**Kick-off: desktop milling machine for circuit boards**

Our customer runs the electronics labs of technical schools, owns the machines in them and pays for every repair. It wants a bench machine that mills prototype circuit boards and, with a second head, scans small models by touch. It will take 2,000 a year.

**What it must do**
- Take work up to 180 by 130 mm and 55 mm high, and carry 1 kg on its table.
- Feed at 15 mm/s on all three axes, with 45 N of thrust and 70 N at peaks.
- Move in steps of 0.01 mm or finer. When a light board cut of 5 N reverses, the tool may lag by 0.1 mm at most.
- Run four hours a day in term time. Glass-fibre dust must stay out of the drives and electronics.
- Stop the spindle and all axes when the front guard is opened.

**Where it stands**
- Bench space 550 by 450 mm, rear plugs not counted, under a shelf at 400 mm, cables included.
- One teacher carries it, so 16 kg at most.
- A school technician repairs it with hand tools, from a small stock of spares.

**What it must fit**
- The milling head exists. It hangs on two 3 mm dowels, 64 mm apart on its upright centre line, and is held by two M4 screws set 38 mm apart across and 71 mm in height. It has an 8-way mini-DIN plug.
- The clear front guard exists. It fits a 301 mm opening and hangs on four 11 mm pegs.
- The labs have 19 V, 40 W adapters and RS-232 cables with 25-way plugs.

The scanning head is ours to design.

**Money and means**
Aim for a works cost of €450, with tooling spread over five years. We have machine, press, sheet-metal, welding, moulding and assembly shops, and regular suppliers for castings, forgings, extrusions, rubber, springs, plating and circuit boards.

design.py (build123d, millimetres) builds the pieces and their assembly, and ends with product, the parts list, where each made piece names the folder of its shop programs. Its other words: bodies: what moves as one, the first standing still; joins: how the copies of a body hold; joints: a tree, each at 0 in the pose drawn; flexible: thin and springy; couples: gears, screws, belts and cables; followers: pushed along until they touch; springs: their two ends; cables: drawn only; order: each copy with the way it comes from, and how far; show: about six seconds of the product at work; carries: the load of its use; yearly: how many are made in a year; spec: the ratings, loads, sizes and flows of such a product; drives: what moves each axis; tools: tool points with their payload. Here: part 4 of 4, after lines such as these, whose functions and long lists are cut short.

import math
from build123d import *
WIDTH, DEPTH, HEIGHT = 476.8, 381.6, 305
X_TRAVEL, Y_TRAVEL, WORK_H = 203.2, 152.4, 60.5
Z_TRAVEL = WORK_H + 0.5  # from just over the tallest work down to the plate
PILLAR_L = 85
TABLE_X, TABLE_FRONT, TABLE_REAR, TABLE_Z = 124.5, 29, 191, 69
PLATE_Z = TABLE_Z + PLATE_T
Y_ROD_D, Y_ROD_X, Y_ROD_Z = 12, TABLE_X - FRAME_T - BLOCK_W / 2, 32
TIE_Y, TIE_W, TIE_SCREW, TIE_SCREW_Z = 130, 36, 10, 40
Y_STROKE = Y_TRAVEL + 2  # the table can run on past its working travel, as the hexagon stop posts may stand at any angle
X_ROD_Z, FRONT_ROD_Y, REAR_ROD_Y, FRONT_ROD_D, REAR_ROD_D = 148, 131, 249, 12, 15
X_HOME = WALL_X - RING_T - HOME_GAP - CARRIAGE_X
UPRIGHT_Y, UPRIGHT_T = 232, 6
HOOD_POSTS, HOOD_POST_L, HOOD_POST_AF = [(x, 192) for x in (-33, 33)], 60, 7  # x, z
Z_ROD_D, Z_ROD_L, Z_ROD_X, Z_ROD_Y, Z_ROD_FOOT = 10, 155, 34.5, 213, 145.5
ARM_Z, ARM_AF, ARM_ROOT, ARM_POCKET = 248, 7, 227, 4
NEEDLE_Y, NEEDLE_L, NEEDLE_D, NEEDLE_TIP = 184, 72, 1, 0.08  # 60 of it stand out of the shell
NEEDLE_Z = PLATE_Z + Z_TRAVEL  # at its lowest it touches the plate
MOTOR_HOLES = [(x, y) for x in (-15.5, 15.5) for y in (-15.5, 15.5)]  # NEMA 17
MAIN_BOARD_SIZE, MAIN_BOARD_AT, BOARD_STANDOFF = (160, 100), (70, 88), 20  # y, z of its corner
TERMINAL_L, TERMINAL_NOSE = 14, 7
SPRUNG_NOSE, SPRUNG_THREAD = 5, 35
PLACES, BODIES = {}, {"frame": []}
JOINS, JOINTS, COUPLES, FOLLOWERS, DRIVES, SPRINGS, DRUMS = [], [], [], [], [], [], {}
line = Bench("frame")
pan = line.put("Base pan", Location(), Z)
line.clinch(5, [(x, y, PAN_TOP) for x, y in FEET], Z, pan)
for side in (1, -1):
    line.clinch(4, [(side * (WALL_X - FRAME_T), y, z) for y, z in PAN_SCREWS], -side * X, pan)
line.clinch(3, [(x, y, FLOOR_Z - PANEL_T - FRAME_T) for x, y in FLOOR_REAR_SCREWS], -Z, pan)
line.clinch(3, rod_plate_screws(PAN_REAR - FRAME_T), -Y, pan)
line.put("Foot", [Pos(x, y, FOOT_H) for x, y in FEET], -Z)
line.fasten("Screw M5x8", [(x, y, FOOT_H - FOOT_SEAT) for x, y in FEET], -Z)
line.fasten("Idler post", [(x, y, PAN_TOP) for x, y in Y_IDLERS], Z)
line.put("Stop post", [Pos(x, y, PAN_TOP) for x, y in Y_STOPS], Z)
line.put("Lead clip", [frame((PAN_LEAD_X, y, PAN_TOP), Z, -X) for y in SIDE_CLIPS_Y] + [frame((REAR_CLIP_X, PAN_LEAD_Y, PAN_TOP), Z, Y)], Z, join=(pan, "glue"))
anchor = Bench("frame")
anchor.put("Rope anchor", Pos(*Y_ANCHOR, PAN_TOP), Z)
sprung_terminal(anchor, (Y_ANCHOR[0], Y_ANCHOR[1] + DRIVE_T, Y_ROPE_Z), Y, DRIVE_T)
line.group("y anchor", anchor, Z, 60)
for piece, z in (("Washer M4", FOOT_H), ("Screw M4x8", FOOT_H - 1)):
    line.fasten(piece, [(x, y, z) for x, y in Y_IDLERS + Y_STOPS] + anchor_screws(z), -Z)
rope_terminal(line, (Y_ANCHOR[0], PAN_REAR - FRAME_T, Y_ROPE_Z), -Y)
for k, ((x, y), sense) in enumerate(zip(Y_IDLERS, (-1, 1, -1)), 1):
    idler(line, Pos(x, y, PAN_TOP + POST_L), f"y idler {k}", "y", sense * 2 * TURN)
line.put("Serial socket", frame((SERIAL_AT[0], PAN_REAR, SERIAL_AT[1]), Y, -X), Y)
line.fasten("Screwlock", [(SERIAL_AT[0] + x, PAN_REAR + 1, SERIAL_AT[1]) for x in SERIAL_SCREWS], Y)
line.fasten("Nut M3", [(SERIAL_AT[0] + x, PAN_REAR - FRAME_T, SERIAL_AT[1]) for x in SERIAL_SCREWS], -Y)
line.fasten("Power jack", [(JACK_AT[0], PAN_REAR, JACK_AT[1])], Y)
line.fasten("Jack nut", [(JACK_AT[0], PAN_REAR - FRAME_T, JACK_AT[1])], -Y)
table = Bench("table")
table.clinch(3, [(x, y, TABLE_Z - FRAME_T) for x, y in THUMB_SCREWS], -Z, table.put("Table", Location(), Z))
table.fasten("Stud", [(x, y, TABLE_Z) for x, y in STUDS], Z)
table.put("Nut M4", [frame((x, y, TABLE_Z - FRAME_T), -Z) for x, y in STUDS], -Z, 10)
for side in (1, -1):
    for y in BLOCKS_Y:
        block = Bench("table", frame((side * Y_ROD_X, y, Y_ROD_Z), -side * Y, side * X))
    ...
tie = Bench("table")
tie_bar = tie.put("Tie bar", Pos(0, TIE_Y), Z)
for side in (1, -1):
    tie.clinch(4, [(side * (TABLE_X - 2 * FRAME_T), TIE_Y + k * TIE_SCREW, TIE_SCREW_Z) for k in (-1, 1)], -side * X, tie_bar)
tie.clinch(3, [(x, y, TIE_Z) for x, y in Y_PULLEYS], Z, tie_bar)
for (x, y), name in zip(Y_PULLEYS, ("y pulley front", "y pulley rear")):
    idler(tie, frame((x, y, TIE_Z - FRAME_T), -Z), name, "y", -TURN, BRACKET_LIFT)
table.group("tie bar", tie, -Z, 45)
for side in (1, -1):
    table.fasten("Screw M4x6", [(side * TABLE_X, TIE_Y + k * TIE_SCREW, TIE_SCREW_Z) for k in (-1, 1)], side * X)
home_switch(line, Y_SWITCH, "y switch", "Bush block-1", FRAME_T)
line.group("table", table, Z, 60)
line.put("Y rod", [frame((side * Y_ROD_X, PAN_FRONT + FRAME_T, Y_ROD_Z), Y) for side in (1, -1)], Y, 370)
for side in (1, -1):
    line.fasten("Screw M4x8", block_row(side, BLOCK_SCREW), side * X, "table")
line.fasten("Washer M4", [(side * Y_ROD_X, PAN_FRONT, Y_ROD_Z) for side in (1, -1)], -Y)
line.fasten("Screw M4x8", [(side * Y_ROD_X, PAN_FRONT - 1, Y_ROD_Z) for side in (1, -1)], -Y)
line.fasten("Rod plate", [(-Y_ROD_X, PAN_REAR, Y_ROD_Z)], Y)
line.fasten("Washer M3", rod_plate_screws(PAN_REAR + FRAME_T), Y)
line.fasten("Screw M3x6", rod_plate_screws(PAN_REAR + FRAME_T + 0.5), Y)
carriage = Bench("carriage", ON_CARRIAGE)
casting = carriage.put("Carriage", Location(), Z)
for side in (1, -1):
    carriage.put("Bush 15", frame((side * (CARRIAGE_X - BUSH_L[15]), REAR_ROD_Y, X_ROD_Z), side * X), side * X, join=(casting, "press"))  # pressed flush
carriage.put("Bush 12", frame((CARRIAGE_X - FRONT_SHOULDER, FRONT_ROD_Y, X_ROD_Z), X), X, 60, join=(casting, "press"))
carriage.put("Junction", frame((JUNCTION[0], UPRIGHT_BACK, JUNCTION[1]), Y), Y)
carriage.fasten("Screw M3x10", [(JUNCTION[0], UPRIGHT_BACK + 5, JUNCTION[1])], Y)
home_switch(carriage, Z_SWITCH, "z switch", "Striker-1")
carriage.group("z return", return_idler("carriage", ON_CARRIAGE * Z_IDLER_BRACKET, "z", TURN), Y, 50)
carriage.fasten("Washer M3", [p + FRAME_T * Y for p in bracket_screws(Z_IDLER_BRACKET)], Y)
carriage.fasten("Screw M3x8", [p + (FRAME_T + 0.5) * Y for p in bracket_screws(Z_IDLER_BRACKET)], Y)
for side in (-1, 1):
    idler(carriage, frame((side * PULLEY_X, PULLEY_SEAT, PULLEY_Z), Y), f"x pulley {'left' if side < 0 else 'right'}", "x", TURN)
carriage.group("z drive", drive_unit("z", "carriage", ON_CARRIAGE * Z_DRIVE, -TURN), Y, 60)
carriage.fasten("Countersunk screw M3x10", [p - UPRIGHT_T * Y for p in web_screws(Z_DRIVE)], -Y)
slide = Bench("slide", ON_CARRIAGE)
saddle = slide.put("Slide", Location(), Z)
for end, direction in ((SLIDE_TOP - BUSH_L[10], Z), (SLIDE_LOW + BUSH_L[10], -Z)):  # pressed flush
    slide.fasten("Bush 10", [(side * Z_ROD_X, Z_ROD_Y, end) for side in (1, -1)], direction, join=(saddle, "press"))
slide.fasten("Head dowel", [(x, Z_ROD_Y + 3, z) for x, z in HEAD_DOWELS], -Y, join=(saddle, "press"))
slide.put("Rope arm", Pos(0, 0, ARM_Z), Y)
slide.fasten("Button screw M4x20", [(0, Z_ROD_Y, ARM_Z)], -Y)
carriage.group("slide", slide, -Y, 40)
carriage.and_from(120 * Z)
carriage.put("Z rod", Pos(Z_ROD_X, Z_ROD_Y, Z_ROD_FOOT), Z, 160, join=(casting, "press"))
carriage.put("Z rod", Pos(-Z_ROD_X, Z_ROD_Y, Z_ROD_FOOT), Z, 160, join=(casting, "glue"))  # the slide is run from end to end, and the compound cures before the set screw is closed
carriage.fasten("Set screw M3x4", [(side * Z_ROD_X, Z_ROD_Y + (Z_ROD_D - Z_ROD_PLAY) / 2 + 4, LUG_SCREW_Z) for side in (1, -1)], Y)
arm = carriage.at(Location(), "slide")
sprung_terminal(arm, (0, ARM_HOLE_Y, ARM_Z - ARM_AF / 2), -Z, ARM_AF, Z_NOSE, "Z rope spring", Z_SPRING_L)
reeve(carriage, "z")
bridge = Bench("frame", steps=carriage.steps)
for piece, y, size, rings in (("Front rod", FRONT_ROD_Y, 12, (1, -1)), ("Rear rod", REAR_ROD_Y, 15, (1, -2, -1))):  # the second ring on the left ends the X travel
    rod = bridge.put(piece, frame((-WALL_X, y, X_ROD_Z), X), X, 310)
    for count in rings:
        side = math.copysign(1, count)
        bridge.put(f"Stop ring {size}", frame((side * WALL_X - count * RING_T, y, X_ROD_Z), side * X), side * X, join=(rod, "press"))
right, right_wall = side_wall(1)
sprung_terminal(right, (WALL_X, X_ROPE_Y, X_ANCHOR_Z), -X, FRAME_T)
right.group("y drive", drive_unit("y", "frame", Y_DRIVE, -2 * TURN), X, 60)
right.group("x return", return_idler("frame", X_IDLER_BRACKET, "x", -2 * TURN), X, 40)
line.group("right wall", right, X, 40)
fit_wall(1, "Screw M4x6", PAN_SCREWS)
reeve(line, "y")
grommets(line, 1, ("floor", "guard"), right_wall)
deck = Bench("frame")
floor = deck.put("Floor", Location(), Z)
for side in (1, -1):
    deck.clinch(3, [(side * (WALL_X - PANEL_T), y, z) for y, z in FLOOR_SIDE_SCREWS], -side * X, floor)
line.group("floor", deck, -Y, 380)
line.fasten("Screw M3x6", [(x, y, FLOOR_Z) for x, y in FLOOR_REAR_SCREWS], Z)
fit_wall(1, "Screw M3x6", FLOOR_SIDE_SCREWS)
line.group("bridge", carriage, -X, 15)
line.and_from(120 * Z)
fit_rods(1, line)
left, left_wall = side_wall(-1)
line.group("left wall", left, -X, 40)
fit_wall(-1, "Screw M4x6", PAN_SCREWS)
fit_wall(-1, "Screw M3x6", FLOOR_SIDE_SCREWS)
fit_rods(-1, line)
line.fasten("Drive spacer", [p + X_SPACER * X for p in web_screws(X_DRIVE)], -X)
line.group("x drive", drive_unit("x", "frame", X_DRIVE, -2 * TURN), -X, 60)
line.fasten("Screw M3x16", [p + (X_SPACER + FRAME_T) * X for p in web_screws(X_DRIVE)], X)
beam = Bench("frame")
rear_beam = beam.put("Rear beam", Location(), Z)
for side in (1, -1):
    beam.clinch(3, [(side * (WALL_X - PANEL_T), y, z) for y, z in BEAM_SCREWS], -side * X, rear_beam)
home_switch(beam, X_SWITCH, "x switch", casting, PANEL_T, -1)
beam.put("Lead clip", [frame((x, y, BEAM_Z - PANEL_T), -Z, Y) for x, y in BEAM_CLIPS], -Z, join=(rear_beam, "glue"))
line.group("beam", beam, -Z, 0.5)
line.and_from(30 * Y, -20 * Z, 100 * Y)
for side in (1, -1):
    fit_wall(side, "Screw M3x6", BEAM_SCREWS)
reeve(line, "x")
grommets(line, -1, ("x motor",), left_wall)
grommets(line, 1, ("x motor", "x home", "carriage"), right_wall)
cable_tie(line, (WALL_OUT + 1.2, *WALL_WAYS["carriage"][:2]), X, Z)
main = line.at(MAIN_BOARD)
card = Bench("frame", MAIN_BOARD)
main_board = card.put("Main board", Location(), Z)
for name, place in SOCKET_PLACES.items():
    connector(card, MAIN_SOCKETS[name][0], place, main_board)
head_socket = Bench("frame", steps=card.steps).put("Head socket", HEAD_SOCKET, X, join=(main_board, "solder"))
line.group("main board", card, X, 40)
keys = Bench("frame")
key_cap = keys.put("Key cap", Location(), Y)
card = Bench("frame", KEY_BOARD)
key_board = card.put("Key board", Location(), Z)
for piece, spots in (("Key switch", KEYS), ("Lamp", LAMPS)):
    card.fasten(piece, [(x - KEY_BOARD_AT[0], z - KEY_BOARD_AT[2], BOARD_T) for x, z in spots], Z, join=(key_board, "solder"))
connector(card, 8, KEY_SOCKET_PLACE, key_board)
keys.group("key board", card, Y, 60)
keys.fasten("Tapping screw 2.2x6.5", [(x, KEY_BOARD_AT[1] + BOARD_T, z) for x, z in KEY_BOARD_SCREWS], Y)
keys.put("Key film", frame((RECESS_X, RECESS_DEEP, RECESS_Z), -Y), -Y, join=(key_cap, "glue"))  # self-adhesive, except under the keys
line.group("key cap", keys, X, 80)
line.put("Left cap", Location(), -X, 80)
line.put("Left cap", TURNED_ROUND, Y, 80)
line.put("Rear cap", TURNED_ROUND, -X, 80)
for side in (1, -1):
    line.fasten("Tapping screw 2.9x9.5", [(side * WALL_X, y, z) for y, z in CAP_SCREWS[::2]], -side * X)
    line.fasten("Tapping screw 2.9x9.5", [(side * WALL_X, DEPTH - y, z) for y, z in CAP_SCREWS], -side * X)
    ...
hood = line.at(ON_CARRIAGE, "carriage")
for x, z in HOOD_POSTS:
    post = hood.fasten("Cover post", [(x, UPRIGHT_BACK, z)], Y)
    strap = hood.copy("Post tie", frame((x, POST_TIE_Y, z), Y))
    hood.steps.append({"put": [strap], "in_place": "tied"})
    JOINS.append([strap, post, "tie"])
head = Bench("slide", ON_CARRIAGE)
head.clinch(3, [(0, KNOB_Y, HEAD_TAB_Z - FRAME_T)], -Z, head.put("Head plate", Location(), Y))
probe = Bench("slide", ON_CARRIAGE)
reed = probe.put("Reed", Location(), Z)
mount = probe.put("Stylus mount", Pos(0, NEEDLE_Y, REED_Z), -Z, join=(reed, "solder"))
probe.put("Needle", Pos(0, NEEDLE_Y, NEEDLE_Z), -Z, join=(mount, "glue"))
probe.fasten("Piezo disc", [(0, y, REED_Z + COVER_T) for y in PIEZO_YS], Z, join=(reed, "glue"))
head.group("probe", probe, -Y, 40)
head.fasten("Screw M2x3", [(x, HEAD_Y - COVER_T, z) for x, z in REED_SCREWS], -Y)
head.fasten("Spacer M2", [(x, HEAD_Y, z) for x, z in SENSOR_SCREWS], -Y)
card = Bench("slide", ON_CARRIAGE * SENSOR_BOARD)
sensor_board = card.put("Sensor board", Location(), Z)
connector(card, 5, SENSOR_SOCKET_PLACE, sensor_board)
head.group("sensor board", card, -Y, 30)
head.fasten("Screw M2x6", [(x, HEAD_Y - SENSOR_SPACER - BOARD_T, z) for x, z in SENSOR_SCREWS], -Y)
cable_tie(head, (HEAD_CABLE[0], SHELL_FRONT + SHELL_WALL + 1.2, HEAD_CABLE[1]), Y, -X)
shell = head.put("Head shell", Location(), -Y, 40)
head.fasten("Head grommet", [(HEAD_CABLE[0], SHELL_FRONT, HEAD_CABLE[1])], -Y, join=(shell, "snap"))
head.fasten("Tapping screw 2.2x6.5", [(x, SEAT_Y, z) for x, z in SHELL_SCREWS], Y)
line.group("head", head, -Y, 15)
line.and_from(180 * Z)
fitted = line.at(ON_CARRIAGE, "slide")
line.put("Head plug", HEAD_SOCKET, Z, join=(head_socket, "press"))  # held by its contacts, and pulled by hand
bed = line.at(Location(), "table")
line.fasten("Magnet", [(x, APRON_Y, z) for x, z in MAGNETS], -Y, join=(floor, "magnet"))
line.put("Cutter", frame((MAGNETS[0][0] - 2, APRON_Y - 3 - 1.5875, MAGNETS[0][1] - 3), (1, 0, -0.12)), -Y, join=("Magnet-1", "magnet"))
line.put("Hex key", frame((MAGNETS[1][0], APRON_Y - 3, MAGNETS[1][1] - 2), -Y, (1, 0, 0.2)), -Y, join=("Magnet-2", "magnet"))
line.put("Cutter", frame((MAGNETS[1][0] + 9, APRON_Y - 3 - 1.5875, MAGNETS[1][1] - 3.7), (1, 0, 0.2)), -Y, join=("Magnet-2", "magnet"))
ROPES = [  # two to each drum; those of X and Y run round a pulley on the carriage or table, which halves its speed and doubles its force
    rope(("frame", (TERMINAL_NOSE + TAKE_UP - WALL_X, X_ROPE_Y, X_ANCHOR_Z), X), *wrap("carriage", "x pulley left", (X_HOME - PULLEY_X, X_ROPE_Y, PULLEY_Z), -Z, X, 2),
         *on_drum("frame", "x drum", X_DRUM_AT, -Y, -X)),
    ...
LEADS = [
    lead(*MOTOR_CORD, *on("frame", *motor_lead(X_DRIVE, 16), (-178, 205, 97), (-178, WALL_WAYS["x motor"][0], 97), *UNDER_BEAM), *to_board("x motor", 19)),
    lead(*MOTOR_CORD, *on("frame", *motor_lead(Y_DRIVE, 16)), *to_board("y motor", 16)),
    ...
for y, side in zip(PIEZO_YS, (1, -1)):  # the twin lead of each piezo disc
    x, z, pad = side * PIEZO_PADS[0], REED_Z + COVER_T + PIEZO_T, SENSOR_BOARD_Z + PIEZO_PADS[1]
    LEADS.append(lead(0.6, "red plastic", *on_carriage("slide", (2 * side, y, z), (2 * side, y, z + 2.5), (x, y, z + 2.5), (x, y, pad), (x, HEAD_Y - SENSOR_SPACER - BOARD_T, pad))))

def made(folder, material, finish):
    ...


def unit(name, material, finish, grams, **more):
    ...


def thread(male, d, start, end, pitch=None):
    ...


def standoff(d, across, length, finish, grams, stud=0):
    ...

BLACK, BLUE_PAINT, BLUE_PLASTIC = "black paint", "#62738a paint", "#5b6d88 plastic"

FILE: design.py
MOTOR = "hybrid stepping motor, NEMA 17 flange, 34 long, 1.8 degrees, 0.6 A, 0.26 N m"
FLANGED = "flanged ball bearing MF126ZZ, 6 x 12 x 4"
SWITCH = "lever microswitch 20 x 10 x 6.4, changeover, 5 A, solder tags"

product = {
    "name": "Desktop mill and 3D scanner",
    "yearly": 2000,
    "pieces": {
        "Base pan": made("base_pan", "steel DC01", BLACK),
        "Left wall": made("left_wall", "steel DC01", BLACK),
        "Right wall": made("right_wall", "steel DC01", BLACK),
        "Floor": made("floor", "steel DC01", BLACK),
        "Rear beam": made("rear_beam", "steel DC01", BLACK),
        "Left cover": made("left_cover", "steel DC01", BLUE_PAINT),
        "Right cover": made("right_cover", "steel DC01", BLUE_PAINT),
        "Left cap": made("left_cap", "ABS", BLUE_PLASTIC),
        "Rear cap": made("rear_cap", "ABS", BLUE_PLASTIC),
        "Key cap": made("key_cap", "ABS", BLUE_PLASTIC),
        "Key film": {**made("key_film", "PET", "#525e6c plastic"), "flexible": True},
        "Peg": made("peg", "ABS", "#b4b4ac plastic"),
        "Switch hood": made("switch_hood", "steel DC01", BLACK),
        "Front rod": made("front_rod", "hardened shaft steel", "ground steel"),
        "Rear rod": made("rear_rod", "hardened shaft steel", "ground steel"),
        "Y rod": made("y_rod", "hardened shaft steel", "ground steel"),
        "Rod plate": made("rod_plate", "steel DC01", "blackened steel"),
        "Table": made("table", "steel DC01", BLACK),
        "Tie bar": made("tie_bar", "steel DC01", "zinc steel"),
        "Bush block": made("bush_block", "aluminium 6061-T6", "aluminium"),
        "Rope anchor": made("rope_anchor", "steel DC01", "zinc steel"),
        "Work plate": made("work_plate", "aluminium 5052-H32", "black anodised"),
        "Carriage": made("carriage", "aluminium A380", "die-cast aluminium"),
        "Carriage cover": made("carriage_cover", "steel DC01", BLUE_PAINT),
        "Slide": made("slide", "aluminium A380", "die-cast aluminium"),
        "Rope arm": made("rope_arm", "free-cutting steel 11SMnPb30", "zinc steel"),
        "Head plate": made("head_plate", "steel DC01", BLACK),
        "Head shell": made("head_shell", "ABS", "#f5cd1e plastic"),
        "Needle guard": made("needle_guard", "steel DC01", BLACK),
        "Reed": made("reed", "brass C260", "brass"),
        "Stylus mount": made("stylus_mount", "brass C360", "brass"),
        "Drive bracket": made("drive_bracket", "steel DC01", "zinc steel"),
        "Pinion": made("pinion", "brass C360", "brass"),
        "Wheel": made("wheel", "acetal (POM)", "white plastic"),
        "Drum shaft": made("drum_shaft", "stainless steel 303", "stainless steel"),
        "Drum": made("drum", "aluminium 6061-T6", "grey anodised"),
        "Idler": made("idler", "aluminium 6061-T6", "grey anodised"),
        "Idler bracket": made("idler_bracket", "steel DC01", "zinc steel"),
        "Idler post": made("idler_post", "aluminium 6061-T6", "aluminium"),
        "Rope spring": made("rope_spring", "spring steel", "steel"),
        "Z rope spring": made("z_rope_spring", "spring steel", "steel"),
        "Main board": made("main_board", "FR4", "green plastic"),
        "Key board": made("key_board", "FR4", "green plastic"),
        "Sensor board": made("sensor_board", "FR4", "green plastic"),
        "Motor caps": unit(MOTOR, "die-cast aluminium", "aluminium", 53, threads=[thread(False, 3, (x, y, 0), (x, y, -4.5)) for x, y in MOTOR_HOLES]),
        "Motor stator": unit(MOTOR, "laminated steel", "black paint", 122),
        "Motor rotor": unit(MOTOR, "steel", "ground steel", 45),
        "Drum bearing outer": unit(FLANGED, "bearing steel", "steel", 1.5),
        "Drum bearing inner": unit(FLANGED, "bearing steel", "steel", 0.5),
        "Idler bearing outer": {"bought": "BEARING 623"},
        "Idler bearing inner": {"bought": "BEARING 623"},
        "Rope winding": unit("stainless wire rope 0.9 mm, 7 x 49, pre-stretched, 600 N", "stainless wire rope", "stainless steel", 1.4),
        "Rope terminal": unit("crimp stud terminal M3 for 0.9 mm rope", "brass", "brass", 1, threads=[thread(True, 3, (0, 0, 3), (0, 0, 3 - TERMINAL_L))]),
        "Spring terminal": unit("crimp stud terminal M3 x 35 for 0.9 mm rope", "brass", "brass", 2, threads=[thread(True, 3, (0, 0, -SPRUNG_NOSE), (0, 0, -SPRUNG_NOSE - SPRUNG_THREAD))]),
        "Rope eye": unit("crimp eye M3 for 0.9 mm rope", "brass", "nickel", 0.2),
        "Pillar": standoff(4, 7, PILLAR_L, "zinc steel", 27),
        "Cover post": standoff(4, HOOD_POST_AF, HOOD_POST_L, "zinc steel", 19, UPRIGHT_T),
        "Board standoff": standoff(3, 5.5, BOARD_STANDOFF, "zinc steel", 3),
        "Stop post": unit("brass pillar M4 x 10, tapped through", "brass", "brass", 2.5, threads=[thread(False, 4, (0, 0, 0), (0, 0, 10))]),
        "Drive spacer": unit("round spacer M3 x 10, bore 3.2, outside 6, aluminium", "aluminium", "aluminium", 0.5),
        "Idler spacer": unit("round spacer M3 x 3, bore 3.2, outside 6, aluminium", "aluminium", "aluminium", 0.2),
        "Spacer M2": unit("round spacer M2 x 2.5, bore 2.2, outside 4, nylon", "nylon", "white plastic", 0.03),
        "Z rod": unit("hardened and ground shaft 10 g6 x 155", "hardened steel", "ground steel", 95),
        "Bush 10": unit("sintered bronze bush 10 x 14 x 10", "sintered bronze SINT-A50, oil-soaked", "bronze", 5),
        "Bush 12": unit("sintered bronze bush 12 x 16 x 20", "sintered bronze SINT-A50, oil-soaked", "bronze", 11.6),
        "Bush 15": unit("sintered bronze bush 15 x 21 x 15", "sintered bronze SINT-A50, oil-soaked", "bronze", 16.8),
        "Stop ring 12": unit("rubber stop ring 12 x 20 x 4", "rubber", "black rubber", 1),
        "Stop ring 15": unit("rubber stop ring 15 x 23 x 4", "rubber", "black rubber", 1.2),
        "Guard stop": unit("round spacer M3 x 7, tapped through, outside 6, nylon", "nylon", "#d5d5cf plastic", 0.2, threads=[thread(False, 3, (0, 0, 0), (0, 0, 7))]),
        "Foot": unit("rubber foot 25 x 12, screw hole M5, 14 kg", "rubber", "black rubber", 6),  # its screw bears on a steel washer moulded into it
        "Stud": unit("low-head shoulder screw 6 x 4.2, M4", "steel", "nickel", 2.6, threads=[thread(True, 4, (0, 0, 0), (0, 0, -6))]),
        "Thumb screw": unit("thumb screw M3 x 10, knurled plastic head 13", "steel and acetal", "white plastic", 1.6, threads=[thread(True, 3, (0, 0, 0), (0, 0, -10))]),
        "Guard knob": unit("thumb screw M3 x 5, knurled plastic head 13", "steel and acetal", "white plastic", 1.4, threads=[thread(True, 3, (0, 0, 0), (0, 0, -5))]),
        "Needle": unit("scanning needle 1 x 72, tip radius 0.08", "stainless steel", "stainless steel", 0.4),
        "Piezo disc": unit("piezo ceramic disc 8 x 0.4, with two leads", "ceramic", "silver", 0.15),
        "Switch": unit(SWITCH, "pbt", "black plastic", 1.6),
        "Switch lever": unit(SWITCH, "stainless steel 301", "stainless steel", 0.15),
        "Socket 2-way": unit("JST XH board socket, 2 ways, 3 A", "nylon", "white plastic", 0.3),
        "Plug 2-way": unit("JST XH crimp plug, 2 ways, 3 A", "nylon", "#e8e2cc plastic", 0.3),
        "Socket 3-way": unit("JST XH board socket, 3 ways, 3 A", "nylon", "white plastic", 0.45),
        "Plug 3-way": unit("JST XH crimp plug, 3 ways, 3 A", "nylon", "#e8e2cc plastic", 0.45),
        "Socket 4-way": unit("JST XH board socket, 4 ways, 3 A", "nylon", "white plastic", 0.6),
        "Plug 4-way": unit("JST XH crimp plug, 4 ways, 3 A", "nylon", "#e8e2cc plastic", 0.6),
        "Socket 5-way": unit("JST XH board socket, 5 ways, 3 A", "nylon", "white plastic", 0.75),
        "Plug 5-way": unit("JST XH crimp plug, 5 ways, 3 A", "nylon", "#e8e2cc plastic", 0.75),
        "Socket 6-way": unit("JST XH board socket, 6 ways, 3 A", "nylon", "white plastic", 0.9),
        "Plug 6-way": unit("JST XH crimp plug, 6 ways, 3 A", "nylon", "#e8e2cc plastic", 0.9),
        "Socket 8-way": unit("JST XH board socket, 8 ways, 3 A", "nylon", "white plastic", 1.2),
        "Plug 8-way": unit("JST XH crimp plug, 8 ways, 3 A", "nylon", "#e8e2cc plastic", 1.2),
        "Power socket": unit("JST VH board header, 2 ways, 10 A", "nylon", "white plastic", 0.7),
        "Power plug": unit("JST VH crimp plug, 2 ways, 10 A", "nylon", "#e8e2cc plastic", 0.9),
        "Head socket": unit("mini-DIN board socket, 8 ways, right angle", "pbt", "black plastic", 4),
        "Head plug": unit("mini-DIN plug, 8 ways, moulded on its cable", "pvc", "#d8cfa8 plastic", 9),
        "Serial socket": unit("D-sub socket, 25 ways, solder cups", "steel and pbt", "nickel", 12),
        "Screwlock": unit("D-sub screwlock, 4-40 UNC female, stud M3 x 6", "brass", "nickel", 0.9, threads=[thread(True, 3, (0, 0, 0), (0, 0, -6))]),
        "Power jack": unit("DC power jack 5.5 x 2.5 for a 12 mm panel hole, 24 V 5 A", "pa6, glass-filled", "black plastic", 2.6, threads=[thread(True, 12, (0, 0, 0), (0, 0, -14), 1)]),
        "Jack nut": unit("panel nut M12 x 1", "brass", "nickel", 2, threads=[thread(False, 12, (0, 0, 0), (0, 0, 4.3), 1)]),
        "Junction": unit("keyed in-line connector, 6 ways, 3 A, with screw mount", "nylon", "white plastic", 4),
        "Key switch": unit("key switch 6 x 6, 7 high, 50 mA, with pins", "plastic and steel", "black plastic", 0.3),
        "Lamp": unit("green LED 3 mm on a spacer, 2 V 10 mA", "epoxy", "#58d048 plastic", 0.15),
        "Grommet 11": unit("rubber grommet 11 x 8 for a 2 mm panel", "rubber", "black rubber", 0.4),
        "Grommet 15": unit("rubber grommet 15 x 12 for a 2 mm panel", "rubber", "black rubber", 0.5),
        "Grommet 18": unit("rubber grommet 18 x 15 for a 2 mm panel", "rubber", "black rubber", 0.6),
        "Grommet": unit("rubber grommet 8.5 x 4.6 for a 2 mm panel", "rubber", "black rubber", 0.3),
        "Thin grommet": unit("rubber grommet 8.5 x 4.6 for a 1.5 mm panel", "rubber", "black rubber", 0.3),
        "Head grommet": unit("rubber grommet 6.5 x 4.6 for a 2 mm panel", "rubber", "dark grey rubber", 0.2),
        "Cable tie": unit("nylon cable tie, 2.5 wide, 80 N, tail cut off", "nylon", "white plastic", 0.1),
        "Post tie": unit("nylon cable tie 2.5 x 100, 80 N, tail cut off", "nylon", "white plastic", 0.15),
        "Lead clip": unit("self-adhesive nylon cable clip 12 x 12, for leads to 4 mm", "nylon", "white plastic", 0.3),
        "Screw M2x3": {"bought": "ISO7045 M2x3"},
        "Screw M2x6": {"bought": "ISO7045 M2x6"},
        "Screw M2x10": {"bought": "ISO7045 M2x10"},
        "Screw M2x12": {"bought": "ISO7045 M2x12"},
        "Screw M3x6": {"bought": "ISO7045 M3x6", "finish": "blackened steel"},
        "Screw M3x8": {"bought": "ISO7045 M3x8"},
        "Screw M3x10": {"bought": "ISO7045 M3x10"},
        "Screw M3x12": {"bought": "ISO7045 M3x12"},
        "Screw M3x16": {"bought": "ISO7045 M3x16", "finish": "blackened steel"},
        "Screw M4x6": {"bought": "ISO7045 M4x6"},
        "Screw M4x8": {"bought": "ISO7045 M4x8", "finish": "blackened steel"},
        "Screw M5x8": {"bought": "ISO7045 M5x8"},
        "Button screw M3x6": {"bought": "ISO7380 M3x6"},
        "Button screw M4x8": {"bought": "ISO7380 M4x8", "finish": "blackened steel"},
        "Button screw M4x20": {"bought": "ISO7380 M4x20"},
        "Striker": {"bought": "ISO4017 M3x16"},
        "Tapping screw 2.2x6.5": {"bought": "TAPPING 2.2x6.5"},
        "Tapping screw 2.9x9.5": {"bought": "TAPPING 2.9x9.5", "finish": "blackened steel"},
        "Cap screw M4x15": unit("socket cap screw M4 x 15", "steel", "blackened steel", 2.4, threads=[thread(True, 4, (0, 0, 0), (0, 0, -15))]),
        "Countersunk screw M3x10": {"bought": "ISO10642 M3x10"},
        "Set screw M3x4": {"bought": "ISO4026 M3x4"},
        "Nut M2": {"bought": "ISO4032 M2"},
        "Nut M3": {"bought": "ISO4032 M3"},
        "Nut M4": {"bought": "ISO4032 M4"},
        "Clinch nut M3": {"bought": "CLINCH M3"},
        "Clinch nut M4": {"bought": "CLINCH M4"},
        "Clinch nut M5": {"bought": "CLINCH M5"},
        "Clinch stud M3": {"bought": "STUD M3x8", "finish": "blackened steel"},
        "Clinch stud M4": {"bought": "STUD M4x10", "finish": "blackened steel"},
        "Washer M2": {"bought": "ISO7089 M2"},
        "Washer M3": {"bought": "ISO7089 M3"},
        "Washer M4": unit("large washer M4, ISO 7093, 4.3 x 12 x 1", "steel", "zinc steel", 0.8),
        "Dowel": {"bought": "ISO2338 3x8"},
        "Head dowel": {"bought": "ISO2338 3x12"},
        "Magnet": {"bought": "MAGNET 12x3"},
        "Hex key": unit("hexagon key 3 mm", "steel", "steel", 6),
        "Cutter": unit("end mill 0.8 mm, 1/8 inch shank", "steel", "steel", 2),
        "Spoil board": unit("spoil board 200 x 153 x 5, taped down", "acrylic", "#f05a14 plastic", 180, prop=True),
        "Copper-clad blank": unit("copper-clad board 152 x 102 x 1.6, taped down", "phenolic laminate", "copper", 38, prop=True),
    },

    "bodies": BODIES,
    "joins": JOINS,
    "joints": [
        {"name": "x", "type": "slide", "on": "frame", "moves": "carriage", "at": [X_HOME, FRONT_ROD_Y, X_ROD_Z], "axis": [1, 0, 0], "range": [-X_TRAVEL, 0]},
        {"name": "y", "type": "slide", "on": "frame", "moves": "table", "at": [Y_ROD_X, TIE_Y, Y_ROD_Z], "axis": [0, 1, 0], "range": [0, Y_STROKE]},
        {"name": "z", "type": "slide", "on": "carriage", "moves": "slide", "at": [X_HOME + Z_ROD_X, Z_ROD_Y, ARM_Z], "axis": [0, 0, 1], "range": [-Z_TRAVEL, 0]},
        *JOINTS],
    "couples": COUPLES,
    "followers": FOLLOWERS,
    "springs": SPRINGS,
    "drives": DRIVES,
    # The needle guard is taken off for scanning; over work, the work ends the Z stroke
    "tools": [{"on": "Needle-1", "at": [X_HOME, NEEDLE_Y, NEEDLE_Z], "payload_kg": 0}, {"on": "Work plate-1", "at": [0, (TABLE_FRONT + TABLE_REAR) / 2, PLATE_Z], "payload_kg": 1}],
    # Rails: 19 V, 2.1 A from the outside adapter by the jack, the power lead and a 1.6 A fuse; 5 V, 0.5 A from the main board's step-down regulator;
    # the motor rail, 19 V, 1.5 A, behind the guard switch and then switch Q1, with a 22 V suppressor for what the motors give back when an axis is pushed by hand.
    # Stop: the standby key toggles flip-flop U4, which works Q1 without the controller and so cuts all motors and the spindle. It starts off.
    # X motor: driver U6, set to 0.22 A a phase, four-core lead through the rear beam. Y motor: driver U7, 0.22 A, four-core lead.
    # Z motor: driver U8, 0.37 A, by the black six-core loop and the junction on the carriage, which also carry the Z home switch.
    # X and Y home switches: a pair each, to inputs of the controller. The motors run open loop, with no encoders or brakes.
    # Guard switch: a pair, in series with the motor rail ahead of Q1; the rail also feeds the head socket's spindle supply.
    # Opening the guard so cuts all motors and the spindle without the controller, which only reads the switch. It also clears U4, so that closing the guard starts nothing.
    # Keys and lamps: eight-core lead from the key board. Serial socket: five-core lead to the level shifter.
    # Piezo discs: a twin lead each to the sensor board, and the cream cord from there to the head socket (5 V, drive, signal, head code, ground).
    "cables": ROPES + LEADS,
    "order": line.steps,
    "carries": [{"on": ["Work plate-1"], "newtons": 10}],
    "show": [
        {"move": {"x": -170, "y": 125}, "seconds": 1.5},
        {"move": {"z": -48}, "seconds": 0.7},
        {"move": {"x": -45}, "seconds": 1, "steady": True},
        {"move": {"y": 85}, "seconds": 0.4, "steady": True},
        {"move": {"x": -170}, "seconds": 1, "steady": True},
        {"move": {"z": 0}, "seconds": 0.6},
        {"move": {"x": 0, "y": 0}, "seconds": 1.3}],
    "spec": {"size": [WIDTH, DEPTH, HEIGHT], "grams": 14300, "volts": 19, "watts": 40},
}
